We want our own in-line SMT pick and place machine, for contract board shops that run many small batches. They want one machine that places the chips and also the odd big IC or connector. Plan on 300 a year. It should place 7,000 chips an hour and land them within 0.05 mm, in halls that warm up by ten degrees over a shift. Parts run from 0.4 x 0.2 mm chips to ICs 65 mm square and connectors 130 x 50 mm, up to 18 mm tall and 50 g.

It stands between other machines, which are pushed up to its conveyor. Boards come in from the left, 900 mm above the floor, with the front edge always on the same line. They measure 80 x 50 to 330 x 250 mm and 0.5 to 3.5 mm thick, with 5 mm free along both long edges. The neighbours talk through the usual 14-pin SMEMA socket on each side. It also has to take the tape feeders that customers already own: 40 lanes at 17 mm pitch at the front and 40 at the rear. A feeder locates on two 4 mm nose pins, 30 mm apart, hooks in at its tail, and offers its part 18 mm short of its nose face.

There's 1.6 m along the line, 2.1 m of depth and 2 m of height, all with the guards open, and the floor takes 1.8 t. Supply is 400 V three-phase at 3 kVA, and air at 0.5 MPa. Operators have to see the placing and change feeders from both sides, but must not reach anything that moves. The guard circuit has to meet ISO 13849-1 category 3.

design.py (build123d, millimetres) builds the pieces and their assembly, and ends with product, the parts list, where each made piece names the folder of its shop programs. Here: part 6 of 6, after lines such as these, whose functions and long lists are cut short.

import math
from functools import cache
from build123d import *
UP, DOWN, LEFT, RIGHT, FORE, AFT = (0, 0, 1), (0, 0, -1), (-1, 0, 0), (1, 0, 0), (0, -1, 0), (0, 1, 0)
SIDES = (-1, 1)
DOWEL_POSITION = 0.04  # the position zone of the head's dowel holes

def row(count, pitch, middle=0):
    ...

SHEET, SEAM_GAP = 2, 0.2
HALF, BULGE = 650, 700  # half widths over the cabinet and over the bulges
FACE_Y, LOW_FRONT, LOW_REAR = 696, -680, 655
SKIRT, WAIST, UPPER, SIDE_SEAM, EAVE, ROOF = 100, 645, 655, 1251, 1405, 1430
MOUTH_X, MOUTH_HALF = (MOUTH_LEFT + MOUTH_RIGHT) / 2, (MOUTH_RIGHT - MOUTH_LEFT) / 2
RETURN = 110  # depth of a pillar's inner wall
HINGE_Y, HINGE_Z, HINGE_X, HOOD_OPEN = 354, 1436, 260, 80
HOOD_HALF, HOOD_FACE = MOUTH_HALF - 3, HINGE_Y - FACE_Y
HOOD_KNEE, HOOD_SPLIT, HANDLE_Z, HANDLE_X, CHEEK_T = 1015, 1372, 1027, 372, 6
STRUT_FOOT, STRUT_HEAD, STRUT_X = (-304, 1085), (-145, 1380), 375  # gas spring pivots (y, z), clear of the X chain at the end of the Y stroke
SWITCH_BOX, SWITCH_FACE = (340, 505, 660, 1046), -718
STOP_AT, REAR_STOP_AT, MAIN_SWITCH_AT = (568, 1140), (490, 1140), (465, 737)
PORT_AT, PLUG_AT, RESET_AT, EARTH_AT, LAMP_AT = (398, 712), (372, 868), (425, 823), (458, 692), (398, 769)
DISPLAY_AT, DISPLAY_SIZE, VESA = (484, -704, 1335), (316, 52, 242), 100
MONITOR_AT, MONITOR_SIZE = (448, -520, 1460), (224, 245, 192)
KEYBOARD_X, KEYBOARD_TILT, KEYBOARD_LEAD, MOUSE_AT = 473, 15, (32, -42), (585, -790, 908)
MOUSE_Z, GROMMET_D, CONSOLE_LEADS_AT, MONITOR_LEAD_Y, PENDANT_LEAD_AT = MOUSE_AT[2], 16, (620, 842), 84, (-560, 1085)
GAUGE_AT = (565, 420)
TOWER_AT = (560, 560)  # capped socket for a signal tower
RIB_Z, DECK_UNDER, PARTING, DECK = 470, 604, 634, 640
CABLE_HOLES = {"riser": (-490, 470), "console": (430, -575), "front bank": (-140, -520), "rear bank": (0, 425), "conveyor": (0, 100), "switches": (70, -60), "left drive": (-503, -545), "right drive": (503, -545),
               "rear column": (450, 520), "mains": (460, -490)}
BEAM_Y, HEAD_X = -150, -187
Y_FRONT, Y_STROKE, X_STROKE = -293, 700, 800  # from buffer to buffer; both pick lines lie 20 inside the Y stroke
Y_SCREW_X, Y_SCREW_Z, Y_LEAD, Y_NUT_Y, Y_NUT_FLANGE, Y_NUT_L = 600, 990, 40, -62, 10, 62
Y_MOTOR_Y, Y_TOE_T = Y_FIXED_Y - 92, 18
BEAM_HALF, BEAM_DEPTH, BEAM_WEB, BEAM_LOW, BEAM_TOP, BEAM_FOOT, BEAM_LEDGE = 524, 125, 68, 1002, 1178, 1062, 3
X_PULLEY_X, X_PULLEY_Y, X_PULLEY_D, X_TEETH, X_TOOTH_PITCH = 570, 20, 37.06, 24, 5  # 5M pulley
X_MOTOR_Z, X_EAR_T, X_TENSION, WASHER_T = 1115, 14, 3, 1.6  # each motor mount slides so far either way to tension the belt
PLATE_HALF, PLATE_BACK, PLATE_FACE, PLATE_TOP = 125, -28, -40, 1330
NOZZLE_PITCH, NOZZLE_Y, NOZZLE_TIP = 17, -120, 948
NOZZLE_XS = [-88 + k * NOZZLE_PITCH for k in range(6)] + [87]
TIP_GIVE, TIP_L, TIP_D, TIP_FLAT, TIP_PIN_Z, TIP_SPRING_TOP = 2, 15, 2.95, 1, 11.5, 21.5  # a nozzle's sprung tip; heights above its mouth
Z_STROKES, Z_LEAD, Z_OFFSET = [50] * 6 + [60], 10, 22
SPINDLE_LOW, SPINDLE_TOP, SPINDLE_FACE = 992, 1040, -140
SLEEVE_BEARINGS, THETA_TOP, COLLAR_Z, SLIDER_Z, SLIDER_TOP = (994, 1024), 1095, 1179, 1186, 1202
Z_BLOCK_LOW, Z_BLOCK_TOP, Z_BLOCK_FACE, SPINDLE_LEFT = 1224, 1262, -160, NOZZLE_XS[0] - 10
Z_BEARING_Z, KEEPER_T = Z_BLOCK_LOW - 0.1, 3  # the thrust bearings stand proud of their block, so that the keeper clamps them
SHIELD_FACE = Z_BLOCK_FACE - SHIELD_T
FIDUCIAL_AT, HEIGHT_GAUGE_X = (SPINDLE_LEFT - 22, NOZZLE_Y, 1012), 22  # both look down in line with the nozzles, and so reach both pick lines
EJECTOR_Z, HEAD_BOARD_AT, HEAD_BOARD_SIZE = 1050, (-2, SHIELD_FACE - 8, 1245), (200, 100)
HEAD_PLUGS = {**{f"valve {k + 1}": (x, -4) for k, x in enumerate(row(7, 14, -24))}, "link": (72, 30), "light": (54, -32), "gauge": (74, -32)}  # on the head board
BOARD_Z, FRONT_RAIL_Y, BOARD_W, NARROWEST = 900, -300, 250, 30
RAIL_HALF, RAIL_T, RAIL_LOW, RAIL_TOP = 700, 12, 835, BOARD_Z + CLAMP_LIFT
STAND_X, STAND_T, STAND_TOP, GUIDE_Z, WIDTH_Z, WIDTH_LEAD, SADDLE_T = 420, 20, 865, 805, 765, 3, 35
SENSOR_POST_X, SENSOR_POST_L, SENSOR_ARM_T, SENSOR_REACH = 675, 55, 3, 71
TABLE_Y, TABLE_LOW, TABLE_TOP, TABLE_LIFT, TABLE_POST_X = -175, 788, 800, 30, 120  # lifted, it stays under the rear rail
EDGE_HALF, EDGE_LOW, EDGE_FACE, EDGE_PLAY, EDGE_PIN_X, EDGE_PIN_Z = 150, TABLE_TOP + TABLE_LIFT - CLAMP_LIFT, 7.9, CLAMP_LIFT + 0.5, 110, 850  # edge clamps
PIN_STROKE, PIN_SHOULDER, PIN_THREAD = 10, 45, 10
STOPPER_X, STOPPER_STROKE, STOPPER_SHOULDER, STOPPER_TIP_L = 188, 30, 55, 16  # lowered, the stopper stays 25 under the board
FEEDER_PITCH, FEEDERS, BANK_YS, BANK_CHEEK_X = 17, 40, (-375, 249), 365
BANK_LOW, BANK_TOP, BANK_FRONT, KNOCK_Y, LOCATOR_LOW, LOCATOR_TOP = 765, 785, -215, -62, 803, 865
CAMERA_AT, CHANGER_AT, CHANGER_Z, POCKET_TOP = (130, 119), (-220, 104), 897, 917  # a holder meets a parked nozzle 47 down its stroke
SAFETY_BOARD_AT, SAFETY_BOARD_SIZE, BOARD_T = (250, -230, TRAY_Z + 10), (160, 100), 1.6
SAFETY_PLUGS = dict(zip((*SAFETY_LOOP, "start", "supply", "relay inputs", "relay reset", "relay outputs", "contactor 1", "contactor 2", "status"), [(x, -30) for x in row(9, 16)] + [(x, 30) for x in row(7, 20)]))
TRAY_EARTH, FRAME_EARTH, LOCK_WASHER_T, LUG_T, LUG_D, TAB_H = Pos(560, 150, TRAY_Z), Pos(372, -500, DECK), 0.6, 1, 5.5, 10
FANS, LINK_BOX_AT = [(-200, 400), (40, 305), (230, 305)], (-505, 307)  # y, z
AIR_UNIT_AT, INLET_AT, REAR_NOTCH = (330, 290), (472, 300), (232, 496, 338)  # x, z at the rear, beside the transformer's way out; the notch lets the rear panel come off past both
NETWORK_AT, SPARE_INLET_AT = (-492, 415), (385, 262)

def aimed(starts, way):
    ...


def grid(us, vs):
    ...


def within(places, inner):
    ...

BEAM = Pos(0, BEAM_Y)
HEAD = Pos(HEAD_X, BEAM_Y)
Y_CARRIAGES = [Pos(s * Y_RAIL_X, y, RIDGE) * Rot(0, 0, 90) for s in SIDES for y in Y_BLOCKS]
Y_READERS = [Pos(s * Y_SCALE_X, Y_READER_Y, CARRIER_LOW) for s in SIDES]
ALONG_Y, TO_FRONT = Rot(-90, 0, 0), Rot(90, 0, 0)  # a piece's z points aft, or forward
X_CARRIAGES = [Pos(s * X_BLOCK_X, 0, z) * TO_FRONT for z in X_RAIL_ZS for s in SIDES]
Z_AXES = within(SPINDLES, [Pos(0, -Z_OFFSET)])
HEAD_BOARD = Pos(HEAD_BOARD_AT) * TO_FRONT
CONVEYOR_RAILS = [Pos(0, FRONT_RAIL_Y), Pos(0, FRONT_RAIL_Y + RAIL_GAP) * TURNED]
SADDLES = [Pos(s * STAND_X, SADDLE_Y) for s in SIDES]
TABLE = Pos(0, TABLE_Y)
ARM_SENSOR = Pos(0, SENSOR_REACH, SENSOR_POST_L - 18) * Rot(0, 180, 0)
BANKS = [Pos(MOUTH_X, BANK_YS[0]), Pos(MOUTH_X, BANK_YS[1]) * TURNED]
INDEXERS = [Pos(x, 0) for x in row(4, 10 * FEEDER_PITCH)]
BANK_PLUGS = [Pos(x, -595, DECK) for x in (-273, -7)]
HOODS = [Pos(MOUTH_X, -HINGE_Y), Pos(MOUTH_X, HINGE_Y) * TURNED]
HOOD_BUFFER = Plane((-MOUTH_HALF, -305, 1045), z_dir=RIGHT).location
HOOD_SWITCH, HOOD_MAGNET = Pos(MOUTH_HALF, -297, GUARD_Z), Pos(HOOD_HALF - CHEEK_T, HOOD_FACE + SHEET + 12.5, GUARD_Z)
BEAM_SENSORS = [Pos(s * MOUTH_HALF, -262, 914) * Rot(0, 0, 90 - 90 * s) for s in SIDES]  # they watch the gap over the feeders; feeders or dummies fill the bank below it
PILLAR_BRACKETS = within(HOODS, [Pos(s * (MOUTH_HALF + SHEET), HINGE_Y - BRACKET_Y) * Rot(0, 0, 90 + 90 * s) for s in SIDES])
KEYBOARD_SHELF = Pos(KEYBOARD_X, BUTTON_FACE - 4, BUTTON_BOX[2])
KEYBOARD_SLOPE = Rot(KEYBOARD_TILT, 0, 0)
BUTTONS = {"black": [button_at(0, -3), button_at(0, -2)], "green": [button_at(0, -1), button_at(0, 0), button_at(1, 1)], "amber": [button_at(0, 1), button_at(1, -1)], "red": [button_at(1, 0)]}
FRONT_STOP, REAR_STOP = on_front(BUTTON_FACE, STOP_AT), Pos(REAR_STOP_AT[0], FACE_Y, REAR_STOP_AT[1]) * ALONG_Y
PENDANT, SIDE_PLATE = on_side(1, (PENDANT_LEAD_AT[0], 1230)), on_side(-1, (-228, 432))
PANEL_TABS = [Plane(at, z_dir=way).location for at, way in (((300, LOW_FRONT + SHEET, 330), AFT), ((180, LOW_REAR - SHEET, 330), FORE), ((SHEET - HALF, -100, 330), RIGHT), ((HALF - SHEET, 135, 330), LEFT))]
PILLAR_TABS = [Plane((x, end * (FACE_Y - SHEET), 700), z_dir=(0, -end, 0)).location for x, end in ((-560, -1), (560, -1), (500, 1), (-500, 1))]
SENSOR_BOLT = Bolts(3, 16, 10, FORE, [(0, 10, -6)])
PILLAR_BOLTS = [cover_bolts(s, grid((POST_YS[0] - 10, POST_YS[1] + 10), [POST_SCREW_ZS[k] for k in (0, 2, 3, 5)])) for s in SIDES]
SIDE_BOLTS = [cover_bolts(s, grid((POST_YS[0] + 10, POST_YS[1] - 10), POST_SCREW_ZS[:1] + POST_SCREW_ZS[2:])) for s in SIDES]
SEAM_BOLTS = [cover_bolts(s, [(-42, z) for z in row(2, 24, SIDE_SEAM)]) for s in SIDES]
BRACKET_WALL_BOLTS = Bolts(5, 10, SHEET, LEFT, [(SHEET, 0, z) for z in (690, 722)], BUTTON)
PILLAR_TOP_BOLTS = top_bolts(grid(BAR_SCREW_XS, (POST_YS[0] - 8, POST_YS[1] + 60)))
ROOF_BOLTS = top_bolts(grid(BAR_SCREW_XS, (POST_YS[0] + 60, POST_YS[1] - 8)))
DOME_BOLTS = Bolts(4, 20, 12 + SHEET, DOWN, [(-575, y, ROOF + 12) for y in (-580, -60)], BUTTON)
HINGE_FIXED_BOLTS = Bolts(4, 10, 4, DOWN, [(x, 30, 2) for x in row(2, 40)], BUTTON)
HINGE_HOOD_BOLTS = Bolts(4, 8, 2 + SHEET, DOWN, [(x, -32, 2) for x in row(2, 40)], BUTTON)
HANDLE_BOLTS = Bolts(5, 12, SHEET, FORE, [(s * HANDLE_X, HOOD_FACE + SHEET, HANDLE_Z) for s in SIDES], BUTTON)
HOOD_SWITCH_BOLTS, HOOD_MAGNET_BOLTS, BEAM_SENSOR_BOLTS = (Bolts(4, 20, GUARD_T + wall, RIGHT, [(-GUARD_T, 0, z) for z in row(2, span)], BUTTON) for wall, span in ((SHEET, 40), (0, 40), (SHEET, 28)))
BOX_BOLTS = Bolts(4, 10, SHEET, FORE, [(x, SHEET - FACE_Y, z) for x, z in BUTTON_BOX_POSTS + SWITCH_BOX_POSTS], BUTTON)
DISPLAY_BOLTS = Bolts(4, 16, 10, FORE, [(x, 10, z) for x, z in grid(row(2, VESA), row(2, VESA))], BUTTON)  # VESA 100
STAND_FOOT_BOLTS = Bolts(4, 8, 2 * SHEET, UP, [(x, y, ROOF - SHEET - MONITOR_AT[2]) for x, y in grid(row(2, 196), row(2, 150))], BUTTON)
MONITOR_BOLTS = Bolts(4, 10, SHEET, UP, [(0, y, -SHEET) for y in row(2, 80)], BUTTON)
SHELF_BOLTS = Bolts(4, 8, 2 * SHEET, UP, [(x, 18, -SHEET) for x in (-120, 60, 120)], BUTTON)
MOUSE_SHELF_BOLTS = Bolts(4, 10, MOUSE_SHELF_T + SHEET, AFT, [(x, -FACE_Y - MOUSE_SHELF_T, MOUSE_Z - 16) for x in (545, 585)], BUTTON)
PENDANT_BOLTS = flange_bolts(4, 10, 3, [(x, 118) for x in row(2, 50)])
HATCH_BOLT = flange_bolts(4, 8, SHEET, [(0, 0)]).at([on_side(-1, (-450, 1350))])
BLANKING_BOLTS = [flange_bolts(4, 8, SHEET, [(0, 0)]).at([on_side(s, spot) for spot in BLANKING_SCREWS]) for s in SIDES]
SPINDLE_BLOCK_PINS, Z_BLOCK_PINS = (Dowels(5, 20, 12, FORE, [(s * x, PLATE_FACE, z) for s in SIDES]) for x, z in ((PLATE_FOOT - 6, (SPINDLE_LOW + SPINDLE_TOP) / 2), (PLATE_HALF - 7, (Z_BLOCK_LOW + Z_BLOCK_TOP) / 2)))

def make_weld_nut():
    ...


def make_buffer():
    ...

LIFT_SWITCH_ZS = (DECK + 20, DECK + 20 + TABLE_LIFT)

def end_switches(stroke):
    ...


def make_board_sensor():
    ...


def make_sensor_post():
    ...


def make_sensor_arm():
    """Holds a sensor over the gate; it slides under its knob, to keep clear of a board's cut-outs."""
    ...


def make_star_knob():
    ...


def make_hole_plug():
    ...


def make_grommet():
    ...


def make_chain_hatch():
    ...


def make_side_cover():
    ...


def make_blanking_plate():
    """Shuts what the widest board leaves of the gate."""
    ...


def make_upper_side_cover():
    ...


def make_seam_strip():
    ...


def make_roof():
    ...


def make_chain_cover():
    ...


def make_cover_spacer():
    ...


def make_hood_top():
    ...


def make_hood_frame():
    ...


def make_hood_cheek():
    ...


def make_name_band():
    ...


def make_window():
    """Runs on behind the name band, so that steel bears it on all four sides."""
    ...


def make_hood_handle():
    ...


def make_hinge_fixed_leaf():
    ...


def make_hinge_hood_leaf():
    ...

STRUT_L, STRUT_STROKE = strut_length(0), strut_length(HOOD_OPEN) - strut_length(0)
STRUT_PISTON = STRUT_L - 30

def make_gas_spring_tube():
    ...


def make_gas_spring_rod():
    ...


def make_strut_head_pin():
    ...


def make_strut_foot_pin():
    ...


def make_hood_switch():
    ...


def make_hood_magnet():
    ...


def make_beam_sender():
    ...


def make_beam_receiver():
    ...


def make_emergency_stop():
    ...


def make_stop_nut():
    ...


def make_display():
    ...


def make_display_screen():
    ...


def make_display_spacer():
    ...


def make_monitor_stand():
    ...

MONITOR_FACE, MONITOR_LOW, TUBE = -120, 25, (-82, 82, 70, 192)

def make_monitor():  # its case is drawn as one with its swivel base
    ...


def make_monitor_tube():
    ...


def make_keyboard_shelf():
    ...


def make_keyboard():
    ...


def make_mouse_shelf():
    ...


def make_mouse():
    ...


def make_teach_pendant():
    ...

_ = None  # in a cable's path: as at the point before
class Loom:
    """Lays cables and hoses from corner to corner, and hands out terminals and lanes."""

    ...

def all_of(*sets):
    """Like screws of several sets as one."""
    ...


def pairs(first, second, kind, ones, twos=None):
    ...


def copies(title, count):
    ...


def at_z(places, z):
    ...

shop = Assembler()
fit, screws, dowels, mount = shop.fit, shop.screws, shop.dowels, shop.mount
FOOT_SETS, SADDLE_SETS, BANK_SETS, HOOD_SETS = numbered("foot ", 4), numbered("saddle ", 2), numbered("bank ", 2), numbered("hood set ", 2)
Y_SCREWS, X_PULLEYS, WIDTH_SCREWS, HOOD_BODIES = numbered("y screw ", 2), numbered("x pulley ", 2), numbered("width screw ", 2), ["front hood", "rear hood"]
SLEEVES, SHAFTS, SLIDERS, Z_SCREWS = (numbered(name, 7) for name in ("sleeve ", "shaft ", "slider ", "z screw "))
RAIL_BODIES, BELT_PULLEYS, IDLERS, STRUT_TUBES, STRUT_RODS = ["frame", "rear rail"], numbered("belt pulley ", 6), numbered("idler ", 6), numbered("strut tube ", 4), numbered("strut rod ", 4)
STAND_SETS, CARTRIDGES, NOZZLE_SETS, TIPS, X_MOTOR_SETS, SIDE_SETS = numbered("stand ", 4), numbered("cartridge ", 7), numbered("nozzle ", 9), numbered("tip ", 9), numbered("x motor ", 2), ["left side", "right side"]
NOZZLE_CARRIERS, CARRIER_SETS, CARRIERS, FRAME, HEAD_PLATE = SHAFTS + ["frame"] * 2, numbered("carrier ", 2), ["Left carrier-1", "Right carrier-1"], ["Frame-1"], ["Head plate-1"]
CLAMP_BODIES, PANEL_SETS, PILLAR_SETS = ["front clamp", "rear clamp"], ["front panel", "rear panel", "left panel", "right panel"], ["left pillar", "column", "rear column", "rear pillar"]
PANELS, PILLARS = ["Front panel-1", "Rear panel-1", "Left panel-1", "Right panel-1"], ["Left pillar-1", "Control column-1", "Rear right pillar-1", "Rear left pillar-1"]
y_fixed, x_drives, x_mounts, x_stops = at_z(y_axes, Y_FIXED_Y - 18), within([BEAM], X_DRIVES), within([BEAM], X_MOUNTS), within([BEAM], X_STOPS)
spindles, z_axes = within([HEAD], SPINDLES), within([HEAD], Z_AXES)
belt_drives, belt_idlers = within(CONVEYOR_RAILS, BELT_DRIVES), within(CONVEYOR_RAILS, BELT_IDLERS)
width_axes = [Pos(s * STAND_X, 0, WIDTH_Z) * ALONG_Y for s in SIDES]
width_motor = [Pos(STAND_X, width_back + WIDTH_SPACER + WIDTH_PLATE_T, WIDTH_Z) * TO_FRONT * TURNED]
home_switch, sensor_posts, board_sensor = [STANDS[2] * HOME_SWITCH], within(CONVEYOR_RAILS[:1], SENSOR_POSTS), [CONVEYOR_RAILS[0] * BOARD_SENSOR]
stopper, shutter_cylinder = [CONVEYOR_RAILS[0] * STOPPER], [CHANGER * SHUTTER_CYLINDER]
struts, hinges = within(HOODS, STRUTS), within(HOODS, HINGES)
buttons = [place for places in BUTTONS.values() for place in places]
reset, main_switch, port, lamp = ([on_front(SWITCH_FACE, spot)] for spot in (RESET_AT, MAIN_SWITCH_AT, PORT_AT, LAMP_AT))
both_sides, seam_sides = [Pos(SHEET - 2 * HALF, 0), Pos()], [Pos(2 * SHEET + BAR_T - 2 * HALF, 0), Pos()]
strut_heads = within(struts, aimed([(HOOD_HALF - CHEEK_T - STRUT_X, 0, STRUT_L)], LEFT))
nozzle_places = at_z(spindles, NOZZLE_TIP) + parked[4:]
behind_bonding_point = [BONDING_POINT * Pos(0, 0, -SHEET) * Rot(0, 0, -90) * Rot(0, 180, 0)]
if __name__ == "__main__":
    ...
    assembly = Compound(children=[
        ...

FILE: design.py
        *fit(make_emergency_stop, [FRONT_STOP, REAR_STOP], travel=70, bench=["buttons", "rear column"]),  # Emergency stop
        *fit(make_stop_nut, at_z([FRONT_STOP, REAR_STOP], -SHEET - 5), way=DOWN, travel=60, bench=["buttons", "rear column"]),  # Stop nut
        *fit(make_keyboard_shelf, [KEYBOARD_SHELF], way=DOWN, travel=40, bench="buttons"),  # Keyboard shelf
        *screws(SHELF_BOLTS.at([KEYBOARD_SHELF]), bench="buttons"),  # Button screw M4x8
        *mount(["switches", "buttons"], [FORE] * 2, 80, ["column"] * 2) + screws(BOX_BOLTS, bench="column"),  # Button screw M4x10
        *fit(make_display_spacer, [Pos(DISPLAY_AT) * Pos(x, 0, z) * ALONG_Y for x, z in grid(row(2, VESA), row(2, VESA))], way=DOWN, travel=30, bench="column"),  # Display spacer
        *fit(make_display, [Pos(DISPLAY_AT)], way=FORE, travel=60, bench="column"),  # Display
        *fit(make_display_screen, [Pos(DISPLAY_AT)], unit=True),  # Display screen
        *screws(DISPLAY_BOLTS.at([Pos(DISPLAY_AT)]), bench="column"),  # Button screw M4x16
        *fit(make_monitor_stand, [Pos(MONITOR_AT)], bench="monitor"),  # Monitor stand
        *fit(make_weld_nut, STAND_FOOT_BOLTS.at([Pos(MONITOR_AT)]).ends(), way=DOWN, travel=40, bench="monitor", welded_to=["Monitor stand-1"]),  # Weld nut
        *fit(make_grommet, [Pos(MONITOR_AT) * Pos(0, MONITOR_LEAD_Y)], travel=30, bench="monitor"),  # Grommet
        *fit(make_monitor, [Pos(MONITOR_AT)], travel=40, bench="monitor"),  # Monitor
        *fit(make_monitor_tube, [Pos(MONITOR_AT)], unit=True),  # Monitor tube
        *screws(MONITOR_BOLTS.at([Pos(MONITOR_AT)]), bench="monitor"),  # Button screw M4x10
        *mount(["monitor"], [UP], 60, ["column"]) + screws(STAND_FOOT_BOLTS.at([Pos(MONITOR_AT)]), bench="column"),  # Button screw M4x8
        *fit(make_mouse_shelf, way=FORE, travel=60, bench="column"),  # Mouse shelf
        *screws(MOUSE_SHELF_BOLTS, bench="column"),  # Button screw M4x10
        *mount(PILLAR_SETS, [FORE, FORE, AFT, AFT], 450) + screws(all_of(*PILLAR_BOLTS, PILLAR_TOP_BOLTS)),  # Button screw M4x8
        *screws(BRACKET_WALL_BOLTS.at(PILLAR_BRACKETS)),  # Button screw M5x10
        *fit(make_chain_hatch, way=LEFT),  # Chain hatch
        *screws(HATCH_BOLT),  # Button screw M4x8
        *fit(make_hole_plug, [Pos(*TOWER_AT, ROOF)], pressed_in=PILLARS[2:3]),  # Hole plug
        *fit(make_teach_pendant, [PENDANT]),  # Teach pendant
        *screws(PENDANT_BOLTS.at([PENDANT])),  # Button screw M4x10
        *fit(make_buffer, within(HOODS, [HOOD_BUFFER]), travel=30),  # Buffer
        *fit(make_hood_switch, within(HOODS, [HOOD_SWITCH]), way=LEFT, travel=30),  # Hood switch
        *fit(make_beam_sender, within(HOODS, BEAM_SENSORS[:1]), way=LEFT, travel=30),  # Beam sender
        *fit(make_beam_receiver, within(HOODS, BEAM_SENSORS[1:]), way=LEFT, travel=30),  # Beam receiver
        *screws(all_of(HOOD_SWITCH_BOLTS.at([HOOD_SWITCH]), BEAM_SENSOR_BOLTS.at(BEAM_SENSORS)).at(HOODS)),  # Button screw M4x20
        *fit(make_seam_strip, seam_sides),  # Seam strip
        *fit(make_side_cover, both_sides, bench=SIDE_SETS),  # Side cover
        *fit(make_weld_nut, all_of(*BLANKING_BOLTS).ends(), way=DOWN, travel=40, bench=SIDE_SETS, welded_to=copies("Side cover", 2)),  # Weld nut
        *mount(SIDE_SETS, [LEFT, RIGHT], 300) + fit(make_upper_side_cover, both_sides),  # Upper side cover
        *fit(make_blanking_plate, [Pos(-2 * HALF - SHEET, 0), Pos()], travel=800),  # Blanking plate
        *screws(all_of(*SIDE_BOLTS, *SEAM_BOLTS, *BLANKING_BOLTS)),  # Button screw M4x8
        *fit(make_sensor_post, sensor_posts, travel=30),  # Sensor post
        *fit(make_sensor_arm, sensor_posts, travel=30),  # Sensor arm
        *fit(make_star_knob, at_z(sensor_posts, SENSOR_POST_L + SENSOR_ARM_T), travel=30),  # Star knob
        *fit(make_board_sensor, within(sensor_posts, [ARM_SENSOR]), way=AFT, travel=40),  # Board sensor
        *screws(SENSOR_BOLT.at(within(sensor_posts, [ARM_SENSOR]))),  # Cap screw M3x16
        *fit(make_roof, bench="roof"),  # Roof
        *fit(make_weld_nut, DOME_BOLTS.ends()[1:], way=DOWN, travel=40, bench="roof", welded_to=["Roof-1"]),  # Weld nut
        *mount(["roof"], [UP], 300) + screws(ROOF_BOLTS),  # Button screw M4x8
        *fit(make_cover_spacer, at_z(DOME_BOLTS.ends(), SHEET)),  # Cover spacer
        *fit(make_chain_cover),  # Chain cover
        *screws(DOME_BOLTS),  # Button screw M4x20
        *fit(make_gas_spring_tube, struts, STRUT_TUBES, LEFT, 40),  # Gas spring tube
        *fit(make_gas_spring_rod, struts, STRUT_RODS, unit=True),  # Gas spring rod
        *fit(make_strut_foot_pin, within(struts, aimed([(MOUTH_HALF - STRUT_X, 0, 0)], LEFT)), travel=40),  # Strut foot pin
        *fit(make_hood_top, HOODS, HOOD_BODIES, bench=HOOD_SETS),  # Hood top
        *fit(make_weld_nut, HINGE_HOOD_BOLTS.at(hinges).ends(), HOOD_BODIES, DOWN, 80, HOOD_SETS, welded_to=["Hood top-1", "Hood top-2"]),  # Weld nut
        *fit(make_hood_cheek, within(HOODS, [Pos(s * (HOOD_HALF - CHEEK_T / 2), 0) for s in SIDES]), HOOD_BODIES, DOWN, 80, HOOD_SETS),  # Hood cheek
        *fit(make_hood_frame, HOODS, HOOD_BODIES, FORE, 80, HOOD_SETS),  # Hood frame
        *fit(make_window, HOODS, HOOD_BODIES, FORE, 30, HOOD_SETS),  # Window
        *fit(make_name_band, HOODS, HOOD_BODIES, FORE, 30, HOOD_SETS),  # Name band
        *fit(make_hood_handle, HOODS, HOOD_BODIES, FORE, 30, HOOD_SETS),  # Hood handle
        *screws(HANDLE_BOLTS.at(HOODS), HOOD_BODIES, HOOD_SETS),  # Button screw M5x12
        *fit(make_hood_magnet, within(HOODS, [HOOD_MAGNET]), HOOD_BODIES, AFT, 400, HOOD_SETS),  # Hood magnet
        *screws(HOOD_MAGNET_BOLTS.at(within(HOODS, [HOOD_MAGNET])), HOOD_BODIES, HOOD_SETS),  # Button screw M4x20
        *mount(HOOD_SETS, [[(0, s * 20, 0), (0, 0, -18), (0, s * 400, 0)] for s in SIDES]) + fit(make_hinge_fixed_leaf, hinges),  # Hinge fixed leaf
        *fit(make_hinge_hood_leaf, hinges, HOOD_BODIES, unit=True),  # Hinge hood leaf
        *screws(HINGE_FIXED_BOLTS.at(hinges)),  # Button screw M4x10
        *screws(HINGE_HOOD_BOLTS.at(hinges), HOOD_BODIES),  # Button screw M4x8
        *fit(make_strut_head_pin, strut_heads[:2], HOOD_BODIES[0], travel=100, then=[(0, 0, -470), (0, -400, 0)]),  # Strut head pin
        *fit(make_strut_head_pin, strut_heads[2:], HOOD_BODIES[1], travel=100, then=[(0, 0, -470), (0, 400, 0)]),  # Strut head pin
        *fit(make_keyboard, [KEYBOARD_SHELF * KEYBOARD_SLOPE], travel=25),  # Keyboard
        *fit(make_mouse, [Pos(MOUSE_AT)], travel=30),  # Mouse
    ])

    def joint(name, kind, on, moves, place, axis=UP, **more):
        return {"name": name, "type": kind, "on": on, "moves": moves, "at": list(place.position), "axis": list((place * Pos(axis)).position - place.position), **more}

    def stops(name, ends, *couples):
        return [{"joint": name, "at": end, "between": between} for end, between in zip(ends, couples)]

    def drive(name, fixed, moving, rated, peak, speed):
        return {"joint": name, "by": [fixed, moving], "rated": round(rated, 3), "peak": round(peak, 3), "speed": speed}

    Y_RANGE, X_RANGE = [Y_FRONT - BEAM_Y, Y_FRONT + Y_STROKE - BEAM_Y], [-X_STROKE / 2 - HEAD_X, X_STROKE / 2 - HEAD_X]
    X_TURN = X_TEETH * X_TOOTH_PITCH  # belt travel for one turn of the pulleys
    Y_THRUST, X_THRUST, Z_THRUST = (2 * math.pi * 0.9 * torque * 1000 / lead for torque, lead in ((2.4, Y_LEAD), (2.4, X_TURN), (0.095, Z_LEAD)))  # of one motor
    SEVEN, SIX, TWO = range(1, 8), range(1, 7), (1, 2)
    nozzles = copies("Nozzle", 6) + copies("Wide nozzle", 3)
    z_sets = [(f"Z screw-{k}", f"Z nut-{k}") for k in SIX] + [("Long z screw-1", "Long z nut-1")]

    joints = [joint("y", "slide", "frame", "beam", BEAM * Y_CARRIAGES[0], RIGHT, range=Y_RANGE), joint("x", "slide", "beam", "head", HEAD * X_CARRIAGES[0], RIGHT, range=X_RANGE),
              joint("width", "slide", "frame", "rear rail", SADDLES[0] * Pos(0, 0, GUIDE_Z), AFT, range=[NARROWEST - BOARD_W, 0]),
              joint("table", "slide", "frame", "table", TABLE * Pos(0, 0, DECK + 60), range=[0, TABLE_LIFT]),
              joint("stopper", "slide", "frame", "stopper", stopper[0] * Pos(20, 0, 11), RIGHT, range=[0, STOPPER_STROKE]),
              joint("shutter", "slide", "frame", "shutter", shutter_cylinder[0] * Pos(20, 0, 11), RIGHT, range=[0, PIN_STROKE])]
    ends = stops("y", Y_RANGE, ["Y nut-1", "Y front buffer-1"], ["Y nut-1", "Y rear buffer-1"]) + stops("x", X_RANGE, ["Head plate-1", "X buffer-1"], ["Head plate-1", "X buffer-2"])
    ends += stops("width", [NARROWEST - BOARD_W, 0], ["Rail saddle-1", "Stop sleeve-1"], ["Rail saddle-1", "Rail stand-3"]) + stops("table", [0, TABLE_LIFT], *[["Lift rod-1", "Lift cylinder-1"]] * 2)
    drives = [drive("width", "Width motor-1", "Width motor shaft-1", 250, 290, 20), drive("table", "Lift cylinder-1", "Lift rod-1", 400, 600, 100)]
    couples, loops, springs, followers = [], [], [], []
    for k, name in enumerate(CLAMP_BODIES):
        joints.append(joint(name, "slide", RAIL_BODIES[k], name, CONVEYOR_RAILS[k] * Pos(0, 4, EDGE_PIN_Z), range=[0, EDGE_PLAY]))
        ends += stops(name, [0, EDGE_PLAY], *[[f"Edge clamp-{k + 1}", f"Idler pin-{7 + 2 * k}"]] * 2)
        followers.append({"joint": name, "between": [f"Edge clamp-{k + 1}", "Support table-1"], "toward": -1})
    for name, stroke, case, piston in (("stopper", STOPPER_STROKE, "Stopper cylinder-1", "Stopper rod-1"), ("shutter", PIN_STROKE, "Pin cylinder-1", "Pin cylinder rod-1")):
        ends += stops(name, [0, stroke], *[[piston, case]] * 2)
        drives.append(drive(name, case, piston, 25, 39, 100))
    for k in range(2):
        n = k + 1
        joints += [joint(Y_SCREWS[k], "hinge", "frame", Y_SCREWS[k], y_fixed[k]), joint(X_PULLEYS[k], "hinge", "beam", X_PULLEYS[k], x_drives[k] * Pos(0, 0, X_MOTOR_Z)),
                   joint(WIDTH_SCREWS[k], "hinge", "frame", WIDTH_SCREWS[k], width_axes[k]),
                   joint(HOOD_BODIES[k], "hinge", "frame", HOOD_BODIES[k], HOODS[k] * Pos(0, 0, HINGE_Z), LEFT, range=[0, HOOD_OPEN], holds_by=[f"Gas spring tube-{2 * n}", f"Gas spring rod-{2 * n}"])]
        couples += [{"follows": Y_SCREWS[k], "drive": "y", "ratio": -360 / Y_LEAD, "between": [f"Y screw-{n}", f"Y nut-{n}"], "unit": True}]
        drives += [drive("y", f"Servo motor-{n}", f"Servo shaft-{n}", Y_THRUST, 3 * Y_THRUST, 2000), drive("x", f"Servo motor-{n + 2}", f"Servo shaft-{n + 2}", X_THRUST, 3 * X_THRUST, 2000)]
        ends += stops(HOOD_BODIES[k], [0, HOOD_OPEN], [f"Hood cheek-{2 * n - 1}", f"Buffer-{n}"], [f"Hood cheek-{2 * n - 1}", f"Roof bar-{n}"])
    couples += [{"follows": X_PULLEYS[0], "drive": "x", "ratio": 360 / X_TURN, "between": ["X pulley-1", "Belt clamp-1"], "belt": "X belt-1"},
                {"follows": X_PULLEYS[1], "drive": X_PULLEYS[0], "between": ["X pulley-2", "X pulley-1"], "belt": "X belt-1"},
                {"follows": WIDTH_SCREWS[1], "drive": "width", "ratio": -360 / WIDTH_LEAD, "between": ["Width screw-2", "Width nut-2"], "unit": True},
                {"follows": WIDTH_SCREWS[0], "drive": WIDTH_SCREWS[1], "between": ["Width pulley-1", "Width pulley-2"], "belt": "Width belt-1"}]
    for k, (spindle, axis, stroke) in enumerate(zip(spindles, z_axes, Z_STROKES)):
        n = k + 1
        joints += [joint(f"z{n}", "slide", "head", SLIDERS[k], axis * Pos(0, 0, SLIDER_Z), range=[-stroke, 0]), joint(Z_SCREWS[k], "hinge", "head", Z_SCREWS[k], axis * Pos(0, 0, Z_BEARING_Z)),
                   joint(f"theta{n}", "hinge", "head", SLEEVES[k], spindle * Pos(0, 0, SLEEVE_BEARINGS[1]), range=[-180, 180]),  # no stop: the controller keeps within one turn
                   joint(f"spline{n}", "slide", SLEEVES[k], SHAFTS[k], spindle * Pos(0, 0, SLEEVE_BEARINGS[1]), range=[-stroke, 0])]
        loops.append({"between": [SLIDERS[k], SHAFTS[k]], "at": list((spindle * Pos(0, 0, SLIDER_Z + 2.5)).position), "axis": UP})
        couples.append({"follows": Z_SCREWS[k], "drive": f"z{n}", "ratio": -360 / Z_LEAD, "between": z_sets[k], "unit": True})
        springs.append({"copy": f"Return spring-{n}", "from": [SLEEVES[k], list((spindle * Pos(0, 0, THETA_TOP)).position)], "to": [SHAFTS[k], list((spindle * Pos(0, 0, COLLAR_Z)).position)]})
        ends += stops(f"z{n}", [-stroke, 0], z_sets[k], z_sets[k])
        drives += [drive(f"z{n}", f"Z motor-{n}", f"Z motor shaft-{n}", Z_THRUST, 3 * Z_THRUST, 800), drive(f"theta{n}", f"Theta motor-{n}", f"Theta rotor-{n}", 0.032, 0.095, 18000)]
    for k, (place, carrier_) in enumerate(zip(nozzle_places, NOZZLE_CARRIERS)):
        n = k + 1
        joints.append(joint(f"tip{n}", "slide", carrier_, TIPS[k], place * Pos(0, 0, TIP_PIN_Z), range=[0, TIP_GIVE]))
        ends += stops(f"tip{n}", [0, TIP_GIVE], *[[nozzles[k], f"Spring pin-{n}"]] * 2)
        springs.append({"copy": f"Nozzle spring-{n}", "from": [TIPS[k], list((place * Pos(0, 0, TIP_L)).position)], "to": [carrier_, list((place * Pos(0, 0, TIP_SPRING_TOP)).position)]})
    for k in range(6):
        n, rail = k + 1, RAIL_BODIES[k // 3]
        forward = UP if k < 3 else DOWN
        joints += [joint(f"belt{n}", "hinge", rail, BELT_PULLEYS[k], belt_drives[k], forward), joint(IDLERS[k], "hinge", rail, IDLERS[k], belt_idlers[k], forward)]
        couples.append({"follows": IDLERS[k], "drive": f"belt{n}", "between": [f"Idler pulley-{n}", f"Belt pulley-{n}"], "belt": f"Edge belt-{n}"})
        drives.append(drive(f"belt{n}", f"Belt motor-{n}", f"Belt motor shaft-{n}", 0.07, 0.1, 1700))
    for k, strut in enumerate(struts):
        joints += [joint(STRUT_TUBES[k], "hinge", HOOD_BODIES[k // 2], STRUT_TUBES[k], strut * Pos(0, 0, STRUT_L), RIGHT),
                   joint(STRUT_RODS[k], "slide", STRUT_TUBES[k], STRUT_RODS[k], strut * Pos(0, 0, STRUT_PISTON), DOWN, range=[0, STRUT_STROKE])]
        loops.append({"between": ["frame", STRUT_RODS[k]], "at": list(strut.position), "axis": RIGHT})

    joins = pairs("Foot stud", "Foot", "press", range(1, 5)) + pairs("Stand bush", "Rail stand", "press", range(1, 5))
    joins += pairs("Stop sleeve", "Guide shaft", "press", TWO) + pairs("Saddle bush", "Rail saddle", "press", TWO)
    joins += pairs("Cable bush", "Frame", "press", range(1, len(CABLE_HOLES) + 1), [1] * len(CABLE_HOLES)) + pairs("Pin magnet", "Support pin", "glue", SIX) + pairs("Pin magnet", "Support table", "magnet", SIX, [1] * 6)
    joins += pairs("Bearing 6002 inner", "Y screw", "press", TWO) + pairs("Bearing pair 7002 inner", "Y screw", "press", TWO) + pairs("Y coupling", "Y screw", "clamp", TWO) + pairs("Y coupling", "Servo shaft", "clamp", TWO)
    joins += pairs("Y front buffer", "Y bearing cap", "glue", TWO) + pairs("Y rear buffer", "Y end block", "glue", TWO)
    joins += pairs("Y scale", "Frame", "glue", TWO, (1, 1)) + [["X scale-1", "Beam-1", "glue"]] + pairs("Bearing 6906 inner", "X pulley", "press", TWO)
    joins += pairs("Bearing 6700 inner", "Spline sleeve", "press", range(1, 15), [*SEVEN, *SEVEN]) + pairs("Theta rotor", "Spline sleeve", "press", SEVEN)
    joins += pairs("Nozzle holder", "Spline shaft", "press", SEVEN) + pairs("Bearing 685 outer", "Z slider", "glue", SEVEN)
    joins += [[f"{part}-{k}", z_sets[k - 1][0], kind] for k in SEVEN for part, kind in (("Bearing pair 684 inner", "press"), ("Z coupling", "clamp"))] + pairs("Z coupling", "Z motor shaft", "clamp", SEVEN)
    joins += pairs("Key pin", "Nozzle holder", "glue", SEVEN) + pairs("Nozzle magnet", "Nozzle holder", "glue", SEVEN) + pairs("Nozzle magnet", "Nozzle body", "magnet", SEVEN)
    joins += [["Gauge plate-1", "Front panel-1", "weld"], ["Left bulge-1", "Left pillar-1", "weld"], ["Right bulge-1", "Control column-1", "weld"], *shop.joins]  # the welds are spot, projection and stitch welds
    joins += pairs("Hood cheek", "Hood top", "weld", range(1, 5), (1, 1, 2, 2)) + pairs("Hood cheek", "Hood frame", "weld", range(1, 5), (1, 1, 2, 2))
    joins += pairs("Name band", "Window", "glue", TWO) + pairs("Window", "Hood frame", "glue", TWO) + pairs("Window", "Hood top", "glue", TWO)  # acrylic foam tape
    joins += pairs("Side plug", "Left panel", "press", TWO, (1, 1)) + pairs("Clinch post", "Switch box", "press", TWO, (1, 1)) + pairs("Long clinch post", "Button box", "press", TWO, (1, 1))
    joins += pairs("Grommet", "Control column", "press", (1, 2, 3), (1, 1, 1)) + [["Grommet-4", "Monitor stand-1", "press"]]
    joins += [["Main switch knob-1", "Main switch-1", "press"], ["Pressure switch-1", "Gauge plate-1", "snap"], ["Button guard-1", "Green button-1", "press"], ["Button guard-2", "Amber button-1", "press"],
              ["Keyboard-1", "Keyboard shelf-1", "rests"], ["Mouse-1", "Mouse shelf-1", "rests"]]

    # Supply rails
    #   400 V 3~, 15 A: cord > breaker > main switch > line filter > transformer; the cord's earth goes on to the earth bar.
    #   Earth bar > tray, frame, switch box, four lower panels and four pillars, each at a screw or tab of its own; roof and side covers through their screws' bare seats;
    #   and > the star point of the transformer's 200 V winding and one end of its 100 V winding, so that a fault to the casing trips their protectors.
    #   200 V 3~, 9 A: transformer > protector 1 > 24 V supply, and > contactor 1 > contactor 2 > four XY amplifiers (5.8 A, 17 A peak) and 48 V supply.
    #   Each Y amplifier's DC link > its braking resistor, whose thermal switch lies in that amplifier's enable input.
    #   100 V, 7 A: transformer > protector 2 > battery backup > card rack and tube monitor.
    #   48 V, 42 A: head supply > DC protector > its 16 A way > both chains (2 x 2.5 mm2) > head amplifier (20 A, 30 A peak) > seven Z motors (1 A, 3 A peak) and seven theta motors (0.4 A, 1.2 A peak), each with its encoder;
    #   and > its 8 A way > stepper driver (six belt motors and the width motor, 5.7 A). All of them at their peak take 35 A.
    #   24 V, 20 A: control supply > fuse block > safety board and relay, light beams, fans, display, rack's inputs and outputs, its link to the head board and, through contactor 2, the valve island.
    # The scales' reading heads, with their home and limit sensors, and the servo encoders go to the XY amplifiers. Board sensors, the width's home switch, the cylinders' end switches, buttons, lamp,
    # cameras, laser, pendant, feeder valves and valve island go to the rack; the ejectors (a pair for the valve, a pair for the sensor), ring light and height gauge to the head board.
    # The three stop buttons (front, rear and pendant), the pendant's socket, both hood switches and both light beams lie in the safety relay's two channels, which the safety board chains together.
    # The relay feeds the contactors' coils. It closes only when the start button is pressed and let go again, and only if the mirror contacts show that both contactors have dropped out.
    # Cables and hoses end at their units' sockets; the plugs on them are left off
    # Air, 0.5 MPa: air unit > valve island > table, stopper and shutter cylinders, each of the eight feeder indexers, pressure switch and, through both chains, the ejectors.
    loom = Loom()
    lead, plug, riser, chain_y, chain_x = loom.lead, loom.plug, loom.riser, loom.chain_y, loom.chain_x
    POWER, SIGNAL, ENCODER, AIR, VALVE, EARTH = "black rubber", "#77787a rubber", "#2b2c30 rubber", "#2f6fc0 plastic", "#b02a22 plastic", "#7aa82c rubber"

    def safety(name):
        return loom.raised([(SAFETY_BOARD_AT[0] + SAFETY_PLUGS[name][0], SAFETY_BOARD_AT[1] + SAFETY_PLUGS[name][1], SAFETY_BOARD_AT[2] + BOARD_T)])

    def head_plug(name):
        return (HEAD_BOARD * Pos(*HEAD_PLUGS[name], BOARD_T)).position

    def link(d, finish, start, end):
        lead(d, finish, *start, *[(p[0], p[1], start[-1][2]) for p in end[-1:]], *end[-2::-1])

    # Cabinet
    x, z = INLET_AT
    link(14, POWER, [(x, LOW_REAR + 66, 20), (x, LOW_REAR + 66, z), (x, 575, z), (x, 575, 440)], plug("breaker", d=14))
    barrel = LOCK_WASHER_T + LUG_D / 2 + 0.2
    for unit in ("breaker", "transformer", "transformer"):
        link(4, EARTH, plug(unit), plug("earth bar"))
    link(4, EARTH, loom.raised([tuple((TRAY_EARTH * Pos(0, -y, barrel)).position) for y in (10, 36)]), plug("earth bar"))
    lead(4, EARTH, *riser(plug("earth bar"), "mains", DECK + 40), *[(FRAME_EARTH * Pos(0, -y, barrel)).position for y in (60, 10)])
    lead(4, EARTH, *riser(plug("earth bar"), "mains", EARTH_AT[1] + 5), *[(behind_bonding_point[0] * Pos(x, -y, z)).position for x, y, z in ((5, 32, 70), (5, 32, 22), (0, 32, barrel), (0, 10, barrel))])
    for tab in PANEL_TABS:
        link(4, EARTH, plug("earth bar"), loom.raised([tuple((tab * Pos(0, 0, z)).position) for z in (TAB_H, 40)]))
    for tab, hole in zip(PILLAR_TABS, ("left drive", "right drive", "rear column", "riser")):
        lead(4, EARTH, *riser(plug("earth bar"), hole, tab.position.Z), *[(tab * Pos(0, 0, z)).position for z in (40, TAB_H)])
    for unit, z in (("breaker", 15), ("line filter", -15)):
        lead(10, POWER, *riser(plug(unit, d=10), "mains", MAIN_SWITCH_AT[1] + z), (MAIN_SWITCH_AT[0], -620, _), (_, SWITCH_FACE + 56, _))
    for d, one, two in [(10, ("line filter", 0), ("transformer", 0)), (10, ("transformer", 0), ("protector", 0)), (10, ("protector", 0), ("contactor", 0)), (10, ("contactor", 0), ("contactor", 1)), (7, ("contactor", 1), ("supply", 1)),
                        (8, ("contactor", 1), ("xy amplifier", 3)), *[(8, ("xy amplifier", k + 1), ("xy amplifier", k)) for k in range(3)], (7, ("protector", 0), ("supply", 0)),
                        (7, ("transformer", 0), ("protector", 1)), (7, ("protector", 1), ("battery backup", 0)), (7, ("battery backup", 0), ("card rack", 0)),
                        (10, ("supply", 1), ("dc protector", 0)), (6, ("dc protector", 0), ("stepper driver", 0)),
                        (7, ("supply", 0), ("fuse block", 0)), (6, ("fuse block", 0), ("card rack", 0)), (4, ("fuse block", 0), ("contactor", 1)), (4, ("contactor", 1), ("valve island", 0))]:
        link(d, POWER, plug(*one, d=d), plug(*two, d=d))
    for unit in [("stepper driver", 0), ("valve island", 0), *[("xy amplifier", k) for k in range(4)]]:
        link(5, SIGNAL, plug("card rack"), plug(*unit))
    for name, unit in (("supply", ("fuse block", 0)), ("status", ("card rack", 0)), ("contactor 1", ("contactor", 0)), ("contactor 2", ("contactor", 1)),
                       *[(f"relay {use}", ("safety relay", 0)) for use in ("inputs", "reset", "outputs")]):
        link(4, SIGNAL, safety(name), plug(*unit))
    for y, z in FANS:
        link(4, POWER, plug("fuse block"), loom.raised([(HALF - 15, y, z - 60), (HALF - 15, y, z - 78), (590, y, z - 78)]))
    for s in SIDES:
        link(6, SIGNAL, plug("card rack"), loom.raised([(s * HALF, *LINK_BOX_AT), (s * 590, *LINK_BOX_AT)]))
    link(8, SIGNAL, plug("card rack", d=8), loom.raised([(HALF - 20, NETWORK_AT[0], NETWORK_AT[1] - 25), (570, NETWORK_AT[0], NETWORK_AT[1] - 25)]))
    link(10, AIR, loom.raised([(AIR_UNIT_AT[0], y, AIR_UNIT_AT[1] + 20) for y in (LOW_REAR - SHEET, 595)]), plug("valve island", d=10))
    for x, finish, unit in ((-6, AIR, "valve island"), (6, SIGNAL, "card rack")):
        lead(4, finish, *plug(unit), (500, -600, GAUGE_AT[1] + x), (_, LOW_FRONT + 10, _), (GAUGE_AT[0] - 14, _, _))

    # Console and guards
    behind = 60 - FACE_Y
    for place, start, depth in [(FRONT_STOP, safety("front stop"), 40), (BUTTONS["green"][0], safety("start"), 30), (reset[0], plug("card rack"), 30), (lamp[0], plug("card rack"), 24),
                                (port[0] * Pos(-3, 0), plug("card rack"), 14), (port[0] * Pos(3, 0), safety("pendant socket"), 14),
                                *[(place, plug("card rack"), 30) for place in buttons if place is not BUTTONS["green"][0]]]:
        x, y, z = (place * Pos(0, 0, -depth)).position
        lead(4, SIGNAL, *riser(start, "console", z), (x, behind, _), (_, y, _))
    for d, unit, x in ((6, "card rack", -6), (4, "fuse block", 6)):
        lead(d, SIGNAL, *riser(plug(unit), "console", DISPLAY_AT[2]), (DISPLAY_AT[0] + x, behind, _), (_, DISPLAY_AT[1], _))
    for unit, x in (("card rack", -2.6), ("battery backup", 2.6)):
        lead(5, SIGNAL, *riser(plug(unit), "console", ROOF - 60 + 4 * x), (MONITOR_AT[0] + x, MONITOR_AT[1] + MONITOR_LEAD_Y, _), (_, _, MONITOR_AT[2] + MONITOR_LOW + 1))
    for d, start, y in ((5, plug("card rack"), -2.2), (4, safety("pendant stop"), 2.6)):
        lead(d, SIGNAL, *riser(start, "console", PENDANT_LEAD_AT[1]), (560, PENDANT_LEAD_AT[0] + y, _), (HALF + 20, _, _), (_, _, PENDANT.position.Z - 110))
    key_x, key_y, key_z = (KEYBOARD_SHELF * KEYBOARD_SLOPE * Pos(KEYBOARD_LEAD)).position
    leads_x, leads_z = CONSOLE_LEADS_AT
    lead(5, SIGNAL, *riser(plug("card rack"), "console", leads_z), (leads_x + 2.6, behind, _), (_, -748, _), (680, _, _), (_, _, 774, 50), (492, -765, _, 90), (key_x, key_y, key_z))
    lead(5, SIGNAL, *riser(plug("card rack"), "console", leads_z), (leads_x - 2.6, behind, _), (_, -738, _), (_, _, 768, 55), (436, -756, _, 80), (_, _, 935, 75), (520, -712, MOUSE_Z + 10), (MOUSE_AT[0], _, _), (_, MOUSE_AT[1] + 56, _))
    for hood, end, (left, right) in zip(HOODS, ("front", "rear"), (("left drive", "right drive"), ("rear column", "riser"))):
        for place, start, hole in ((HOOD_SWITCH * Pos(-6, 0, -30), safety(f"{end} hood"), right), (BEAM_SENSORS[1] * Pos(-6, -3, -20), safety(f"{end} beam"), right),
                                   (BEAM_SENSORS[1] * Pos(-6, 3, -20), plug("fuse block"), right), (BEAM_SENSORS[0] * Pos(-6, 0, -20), plug("fuse block"), left)):
            x, y, z = (hood * place).position
            inside = math.copysign(FACE_Y - RETURN - 6, y)
            lead(4, SIGNAL, *riser(start, hole, 810), (x + math.copysign(40, x), inside, _), (_, _, z - 40), (x, _, _), (_, y, _), (_, _, z))
    lead(4, SIGNAL, *riser(safety("rear stop"), "rear column", 700), (REAR_STOP_AT[0], FACE_Y - 70, _), (_, _, REAR_STOP_AT[1]), (_, FACE_Y - 40, _))

    # Feeder banks
    for bank, hole in zip(BANKS, ("front bank", "rear bank")):
        for indexer in INDEXERS:
            x, y, z = (bank * indexer * Pos(-8.5, -100, BANK_LOW - 63)).position
            lead(4, VALVE, *riser(plug("card rack"), hole, z - 22), (x, y, _), (_, _, z))
            lead(6, AIR, *riser(plug("valve island"), hole, DECK + 20), (bank * indexer * Pos(-45, -45, DECK + 20)).position, (_, _, BANK_LOW - 30))
    for place, s in zip(BANK_PLUGS, SIDES):
        x, y, z = place.position
        lead(9, "#4b4d52 rubber", *riser(plug("card rack", d=9), "front bank", DECK + 30), (x + s * 145, y + 60, DECK + 8), (_, y, _), (x + s * 100, _, DECK + 80, 90), (x, _, _), (_, _, DECK + 42))

    # Conveyor, camera and changer
    def on_deck(start):
        return [*riser(start, "conveyor", DECK + 30), (_, 55, _)]

    for k, place in enumerate(belt_drives):
        x, y, z = (place * Pos(0, 19, -RAIL_T - 41)).position
        lane = math.copysign(160 + 4 * k, x)
        lead(4, POWER, *on_deck(plug("stepper driver")), (lane, _, _), (_, y - 120 * (k > 2), _), (x, _, _), (_, _, DECK + 70), RAIL_BODIES[k // 3], (_, y, z - 40), (_, _, z))
    x, y, z = (width_motor[0] * Pos(0, 26, -36)).position
    lead(4, POWER, *on_deck(plug("stepper driver")), (x, _, _), (_, y, _), (_, _, z))
    x, y, z = (board_sensor[0] * Pos(5, 5, -12)).position
    lead(4, SIGNAL, *on_deck(plug("card rack")), (178, _, _), (_, y + 40, _), (x, y, _), (_, _, z))
    for post, s in zip(sensor_posts, SIDES):
        x, y, z = (post * ARM_SENSOR * Pos(4, 5, -12)).position
        lead(4, SIGNAL, *on_deck(plug("card rack")), (s * 490, _, _), (_, FRONT_RAIL_Y - 21, _), (_, _, RAIL_LOW + 15), (s * (HALF + 7), _, _), (_, _, z + 40), (x, y, _), (_, _, z))

    def from_switches():
        return riser(plug("card rack", d=3), "switches", DECK + 48)

    x, y, z = (home_switch[0] * Pos(0, 0, 40)).position
    lead(3, SIGNAL, *from_switches(), (_, 40, _), (x + 60, _, _), (x, y + 40, _), (_, _, z), (_, y, _))
    for k in range(2):
        lead(3, SIGNAL, *from_switches(), (55 + 6 * k, TABLE_Y + 60, _), (_, _, LIFT_SWITCH_ZS[k]), (_, TABLE_Y, _), (30, _, _))
        x, y, z = (stopper[0] * end_switches(STOPPER_STROKE)[k] * Pos(-5, 0)).position
        lead(3, SIGNAL, *from_switches(), (x, _, _), (_, y, _), (_, _, z))
        x, y, z = (shutter_cylinder[0] * end_switches(PIN_STROKE)[k] * Pos(0, 2)).position
        lead(3, SIGNAL, *from_switches(), (x, _, _), (_, 46, _), (_, _, z), (_, y, _))
    for k in range(2):
        lead(6, AIR, *on_deck(plug("valve island")), (20 * k - 10, 10, _), (0, TABLE_Y + 75, DECK + 20 + 40 * k), (_, TABLE_Y + 36, _))
        x, y, z = (stopper[0] * Pos(0, 10 * k - 5, 12)).position
        lead(4, AIR, *on_deck(plug("valve island")), (215 + 6 * k, _, _), (_, y + 30, _), (x, y, _), (_, _, z))
        x, y, z = (shutter_cylinder[0] * Pos(6 + 18 * k, 12.5, 11)).position
        lead(4, AIR, *on_deck(plug("valve island")), (x, _, _), (_, _, z), (_, y, _))
    lead(4, SIGNAL, *on_deck(plug("card rack")), (CHANGER_AT[0] + 128, _, _), (_, _, CHANGER_Z + 8), (_, CHANGER_AT[1] - 25, _))
    lead(7, SIGNAL, *riser(plug("card rack", d=7), "conveyor", DECK + 75), (CAMERA_AT[0] - 70, CAMERA_AT[1], _), (CAMERA_AT[0] - 22, _, _))

    # Gantry; the beam's and the head's points are in their own frames
    for k, s in enumerate(SIDES):
        for d, finish, y, drop in ((8, POWER, -84, 54), (6, ENCODER, -112, 46)):
            lead(d, finish, *riser(plug("xy amplifier", k, d), ("left drive", "right drive")[k], 700 + drop), (s * Y_SCREW_X, Y_MOTOR_Y + y, 820), (_, _, Y_SCREW_Z - drop))
        for d, finish, z, out in ((8, POWER, 84, 54), (6, ENCODER, 112, 46)):
            lead(d, finish, *chain_y(plug("xy amplifier", k + 2, d), d), (s * X_PULLEY_X, _, _), (_, _, X_MOTOR_Z + z), (_, X_PULLEY_Y + out, _))
        x, y, z = Y_READERS[k].position
        lead(4, ENCODER, *chain_y(plug("xy amplifier", k), 4), (x, _, _), (_, _, z - 15), (_, y + 15, _))
        for d, finish in ((6, POWER), (4, SIGNAL)):
            link(d, finish, plug("xy amplifier", k, d), plug("braking resistor", k, d))
    lead(4, ENCODER, *chain_x(plug("xy amplifier", 2), 4), (122, _, _), (_, 0, _), (_, _, BEAM_TOP + 12), (15, _, _))
    for d, finish, unit, x in ((6, SIGNAL, ("card rack", 0), 70), (8, POWER, ("dc protector", 0), 90)):
        lead(d, finish, *chain_x(plug(*unit, d=d), d), (x, _, _), (_, 22, _))
    over_head, before_board, window_y = PLATE_TOP + 18, HEAD_BOARD_AT[1] - 20, -62
    lead(8, AIR, *chain_x(plug("valve island", d=8), 8), (PLATE_HALF + 9, _, _), (_, SHIELD_FACE - 13, _), (_, _, EJECTOR_Z - 8), (NOZZLE_XS[-1] + 10, _, _))
    x, y, z = head_plug("link")
    lead(6, SIGNAL, *chain_x(plug("card rack")), (PLATE_HALF + 18, _, _), (_, before_board - 6, _), (_, _, z), (x, _, _), (_, y, _))  # RS-485 and 24 V, from the head link card
    for x, y, z, turn in ((-66, -72, SPINDLE_LOW, 80), (*FIDUCIAL_AT[:2], FIDUCIAL_AT[2] + 117, 98)):
        lead(6, SIGNAL, *chain_x(plug("card rack")), (turn, _, _), (_, 14, over_head), (_, -10, _), (x, y, _), (_, _, z))

    # Head
    for name, start in (("gauge", [(HEIGHT_GAUGE_X, NOZZLE_Y + 20, SPINDLE_LOW - 22), (_, -80, _), (_, _, 1102), (113, _, _)]),
                        ("light", [(FIDUCIAL_AT[0] + 16, NOZZLE_Y + 16, FIDUCIAL_AT[2] + 32), (_, _, 1108), (-84, -80, _), (121, _, _)])):
        x, y, z = head_plug(name)
        lead(4, SIGNAL, "head", *start, (_, _, z), (_, before_board - x / 8, _), (x, _, _), (_, y, _))
    for k, x in enumerate(NOZZLE_XS):
        for finish, side in ((POWER, -1), (ENCODER, 1)):
            lead(4, finish, "head", (x - 10 + 2.2 * side, -10, PLATE_TOP - 6), (_, _, over_head - 6), (x - 6.5 + 2.2 * side, Z_AXES[k].position.Y, _), (_, _, Z_BLOCK_TOP + 62))
            lead(3, finish, "head", (x + 1.8 * side, NOZZLE_Y + 13, THETA_TOP - 12), (_, NOZZLE_Y + 28, _), (0.66 * x + 1.8 * side, window_y, _), (_, _, PLATE_TOP - 38), (_, PLATE_BACK, _))
        lead(4, "#d9d9d2 plastic", SLIDERS[k], (x, NOZZLE_Y, SLIDER_TOP + 14), "head", (_, _, Z_BLOCK_TOP), (_, _, over_head, 20), (_, before_board, _, 20), (_, _, 1290, 40),
             (_, before_board - 45, 1215, 40), (_, SHIELD_FACE - 13, 1150), (_, _, EJECTOR_Z + 78))  # its belly gives the stroke
        u, y, z = head_plug(f"valve {k + 1}")
        for finish, side in ((VALVE, -1), (POWER, 1)):
            lead(2, finish, "head", (u + 2.5 * side, y, z), (_, before_board, _), (_, _, z - 30), (x + 5 * side, SHIELD_FACE - 25, 1140), (_, _, EJECTOR_Z + 35))
    cables = loom.cables

    def over(x, y, nozzle=0):
        """The gantry's position with a nozzle over a point."""
        return {"x": x - NOZZLE_XS[nozzle] - HEAD_X, "y": y - NOZZLE_Y - BEAM_Y}

    def laser_head(name, value):
        return {f"{name}{k}": value for k in SIX}

    PICK_YS, REACH = (BANK_YS[0] - 18, BANK_YS[1] + 18), RAIL_TOP + 1 - NOZZLE_TIP
    show = [{"move": {**{f"belt{k}": 1440 for k in SIX}, "stopper": STOPPER_STROKE, **over(-300, PICK_YS[0])}, "seconds": 1},
            {"move": {"table": TABLE_LIFT, **laser_head("z", REACH)}, "seconds": 0.4}, {"move": laser_head("z", 0), "seconds": 0.3},
            {"move": {**over(200, PICK_YS[1], 6), **laser_head("theta", 180)}, "seconds": 0.9},
            {"move": {"z7": REACH}, "seconds": 0.3}, {"move": {"z7": 0}, "seconds": 0.3},
            {"move": {**over(*CAMERA_AT, 6), "theta7": 90, **laser_head("theta", 90)}, "seconds": 0.5},
            {"move": over(60, -150, 6), "seconds": 0.5}, {"move": {"z7": REACH}, "seconds": 0.3}, {"move": {"z7": 0}, "seconds": 0.3},
            {"move": over(-120, -220), "seconds": 0.4}, {"move": laser_head("z", REACH), "seconds": 0.3}, {"move": laser_head("z", 0), "seconds": 0.3},
            {"move": {"x": 0, "y": 0, "table": 0, "stopper": 0, "theta7": 0, **laser_head("theta", 0), "front hood": HOOD_OPEN}, "seconds": 1.2}]

    chain_screws = [f"Button screw M4x6-{k}" for k in range(7, 11)]
    chain_bends = [["X chain-1", other] for other in ("Chain end-1", *chain_screws[2:])] + [["Y chain-1", other] for other in ("Chain end-2", *chain_screws[:2])]

    def close_holes(depth, *sets):
        """The head's dowel holes, each named by a point depth along its pin: they set the Z screws over the spindles."""
        return {"features": [{"at": list((place * Pos(0, 0, depth)).position), "position": DOWEL_POSITION} for pins in sets for place in pins.places]}

    product = {
        "name": "SMT pick and place machine",
        "yearly": 300,
        "pieces": shop.pieces,
        "bodies": shop.bodies,
        "joins": joins,
        "joints": joints,
        "stops": ends,
        "loops": loops,
        "couples": couples,
        "springs": springs,
        "followers": followers,
        "bends": chain_bends + [["Edge belt-2", "Edge clamp-1"], ["Edge belt-5", "Edge clamp-2"]],
        "drives": drives,
        "tools": [{"on": f"Nozzle body-{k}", "at": list((spindles[k - 1] * Pos(0, 0, NOZZLE_TIP)).position), "payload_kg": 0.05 if k == 7 else 0.01} for k in SEVEN],  # with a wide nozzle
        "cables": cables,
        "tolerances": {"Head plate": close_holes(-4, SPINDLE_BLOCK_PINS, Z_BLOCK_PINS), "Spindle block": close_holes(4, SPINDLE_BLOCK_PINS), "Z motor block": close_holes(4, Z_BLOCK_PINS)},
        "order": shop.order,
        "show": show,
        "spec": {"grams": 1540000, "volts": 400, "watts": 3000,
                 "flows": [{"of": "air", "bar": 0.8, "bore": 1.2, **{port: list((spindles[0] * Pos(0, 0, z)).position) for port, z in (("in", NOZZLE_TIP + 1), ("out", SLIDER_TOP + 13))}}]},
    }
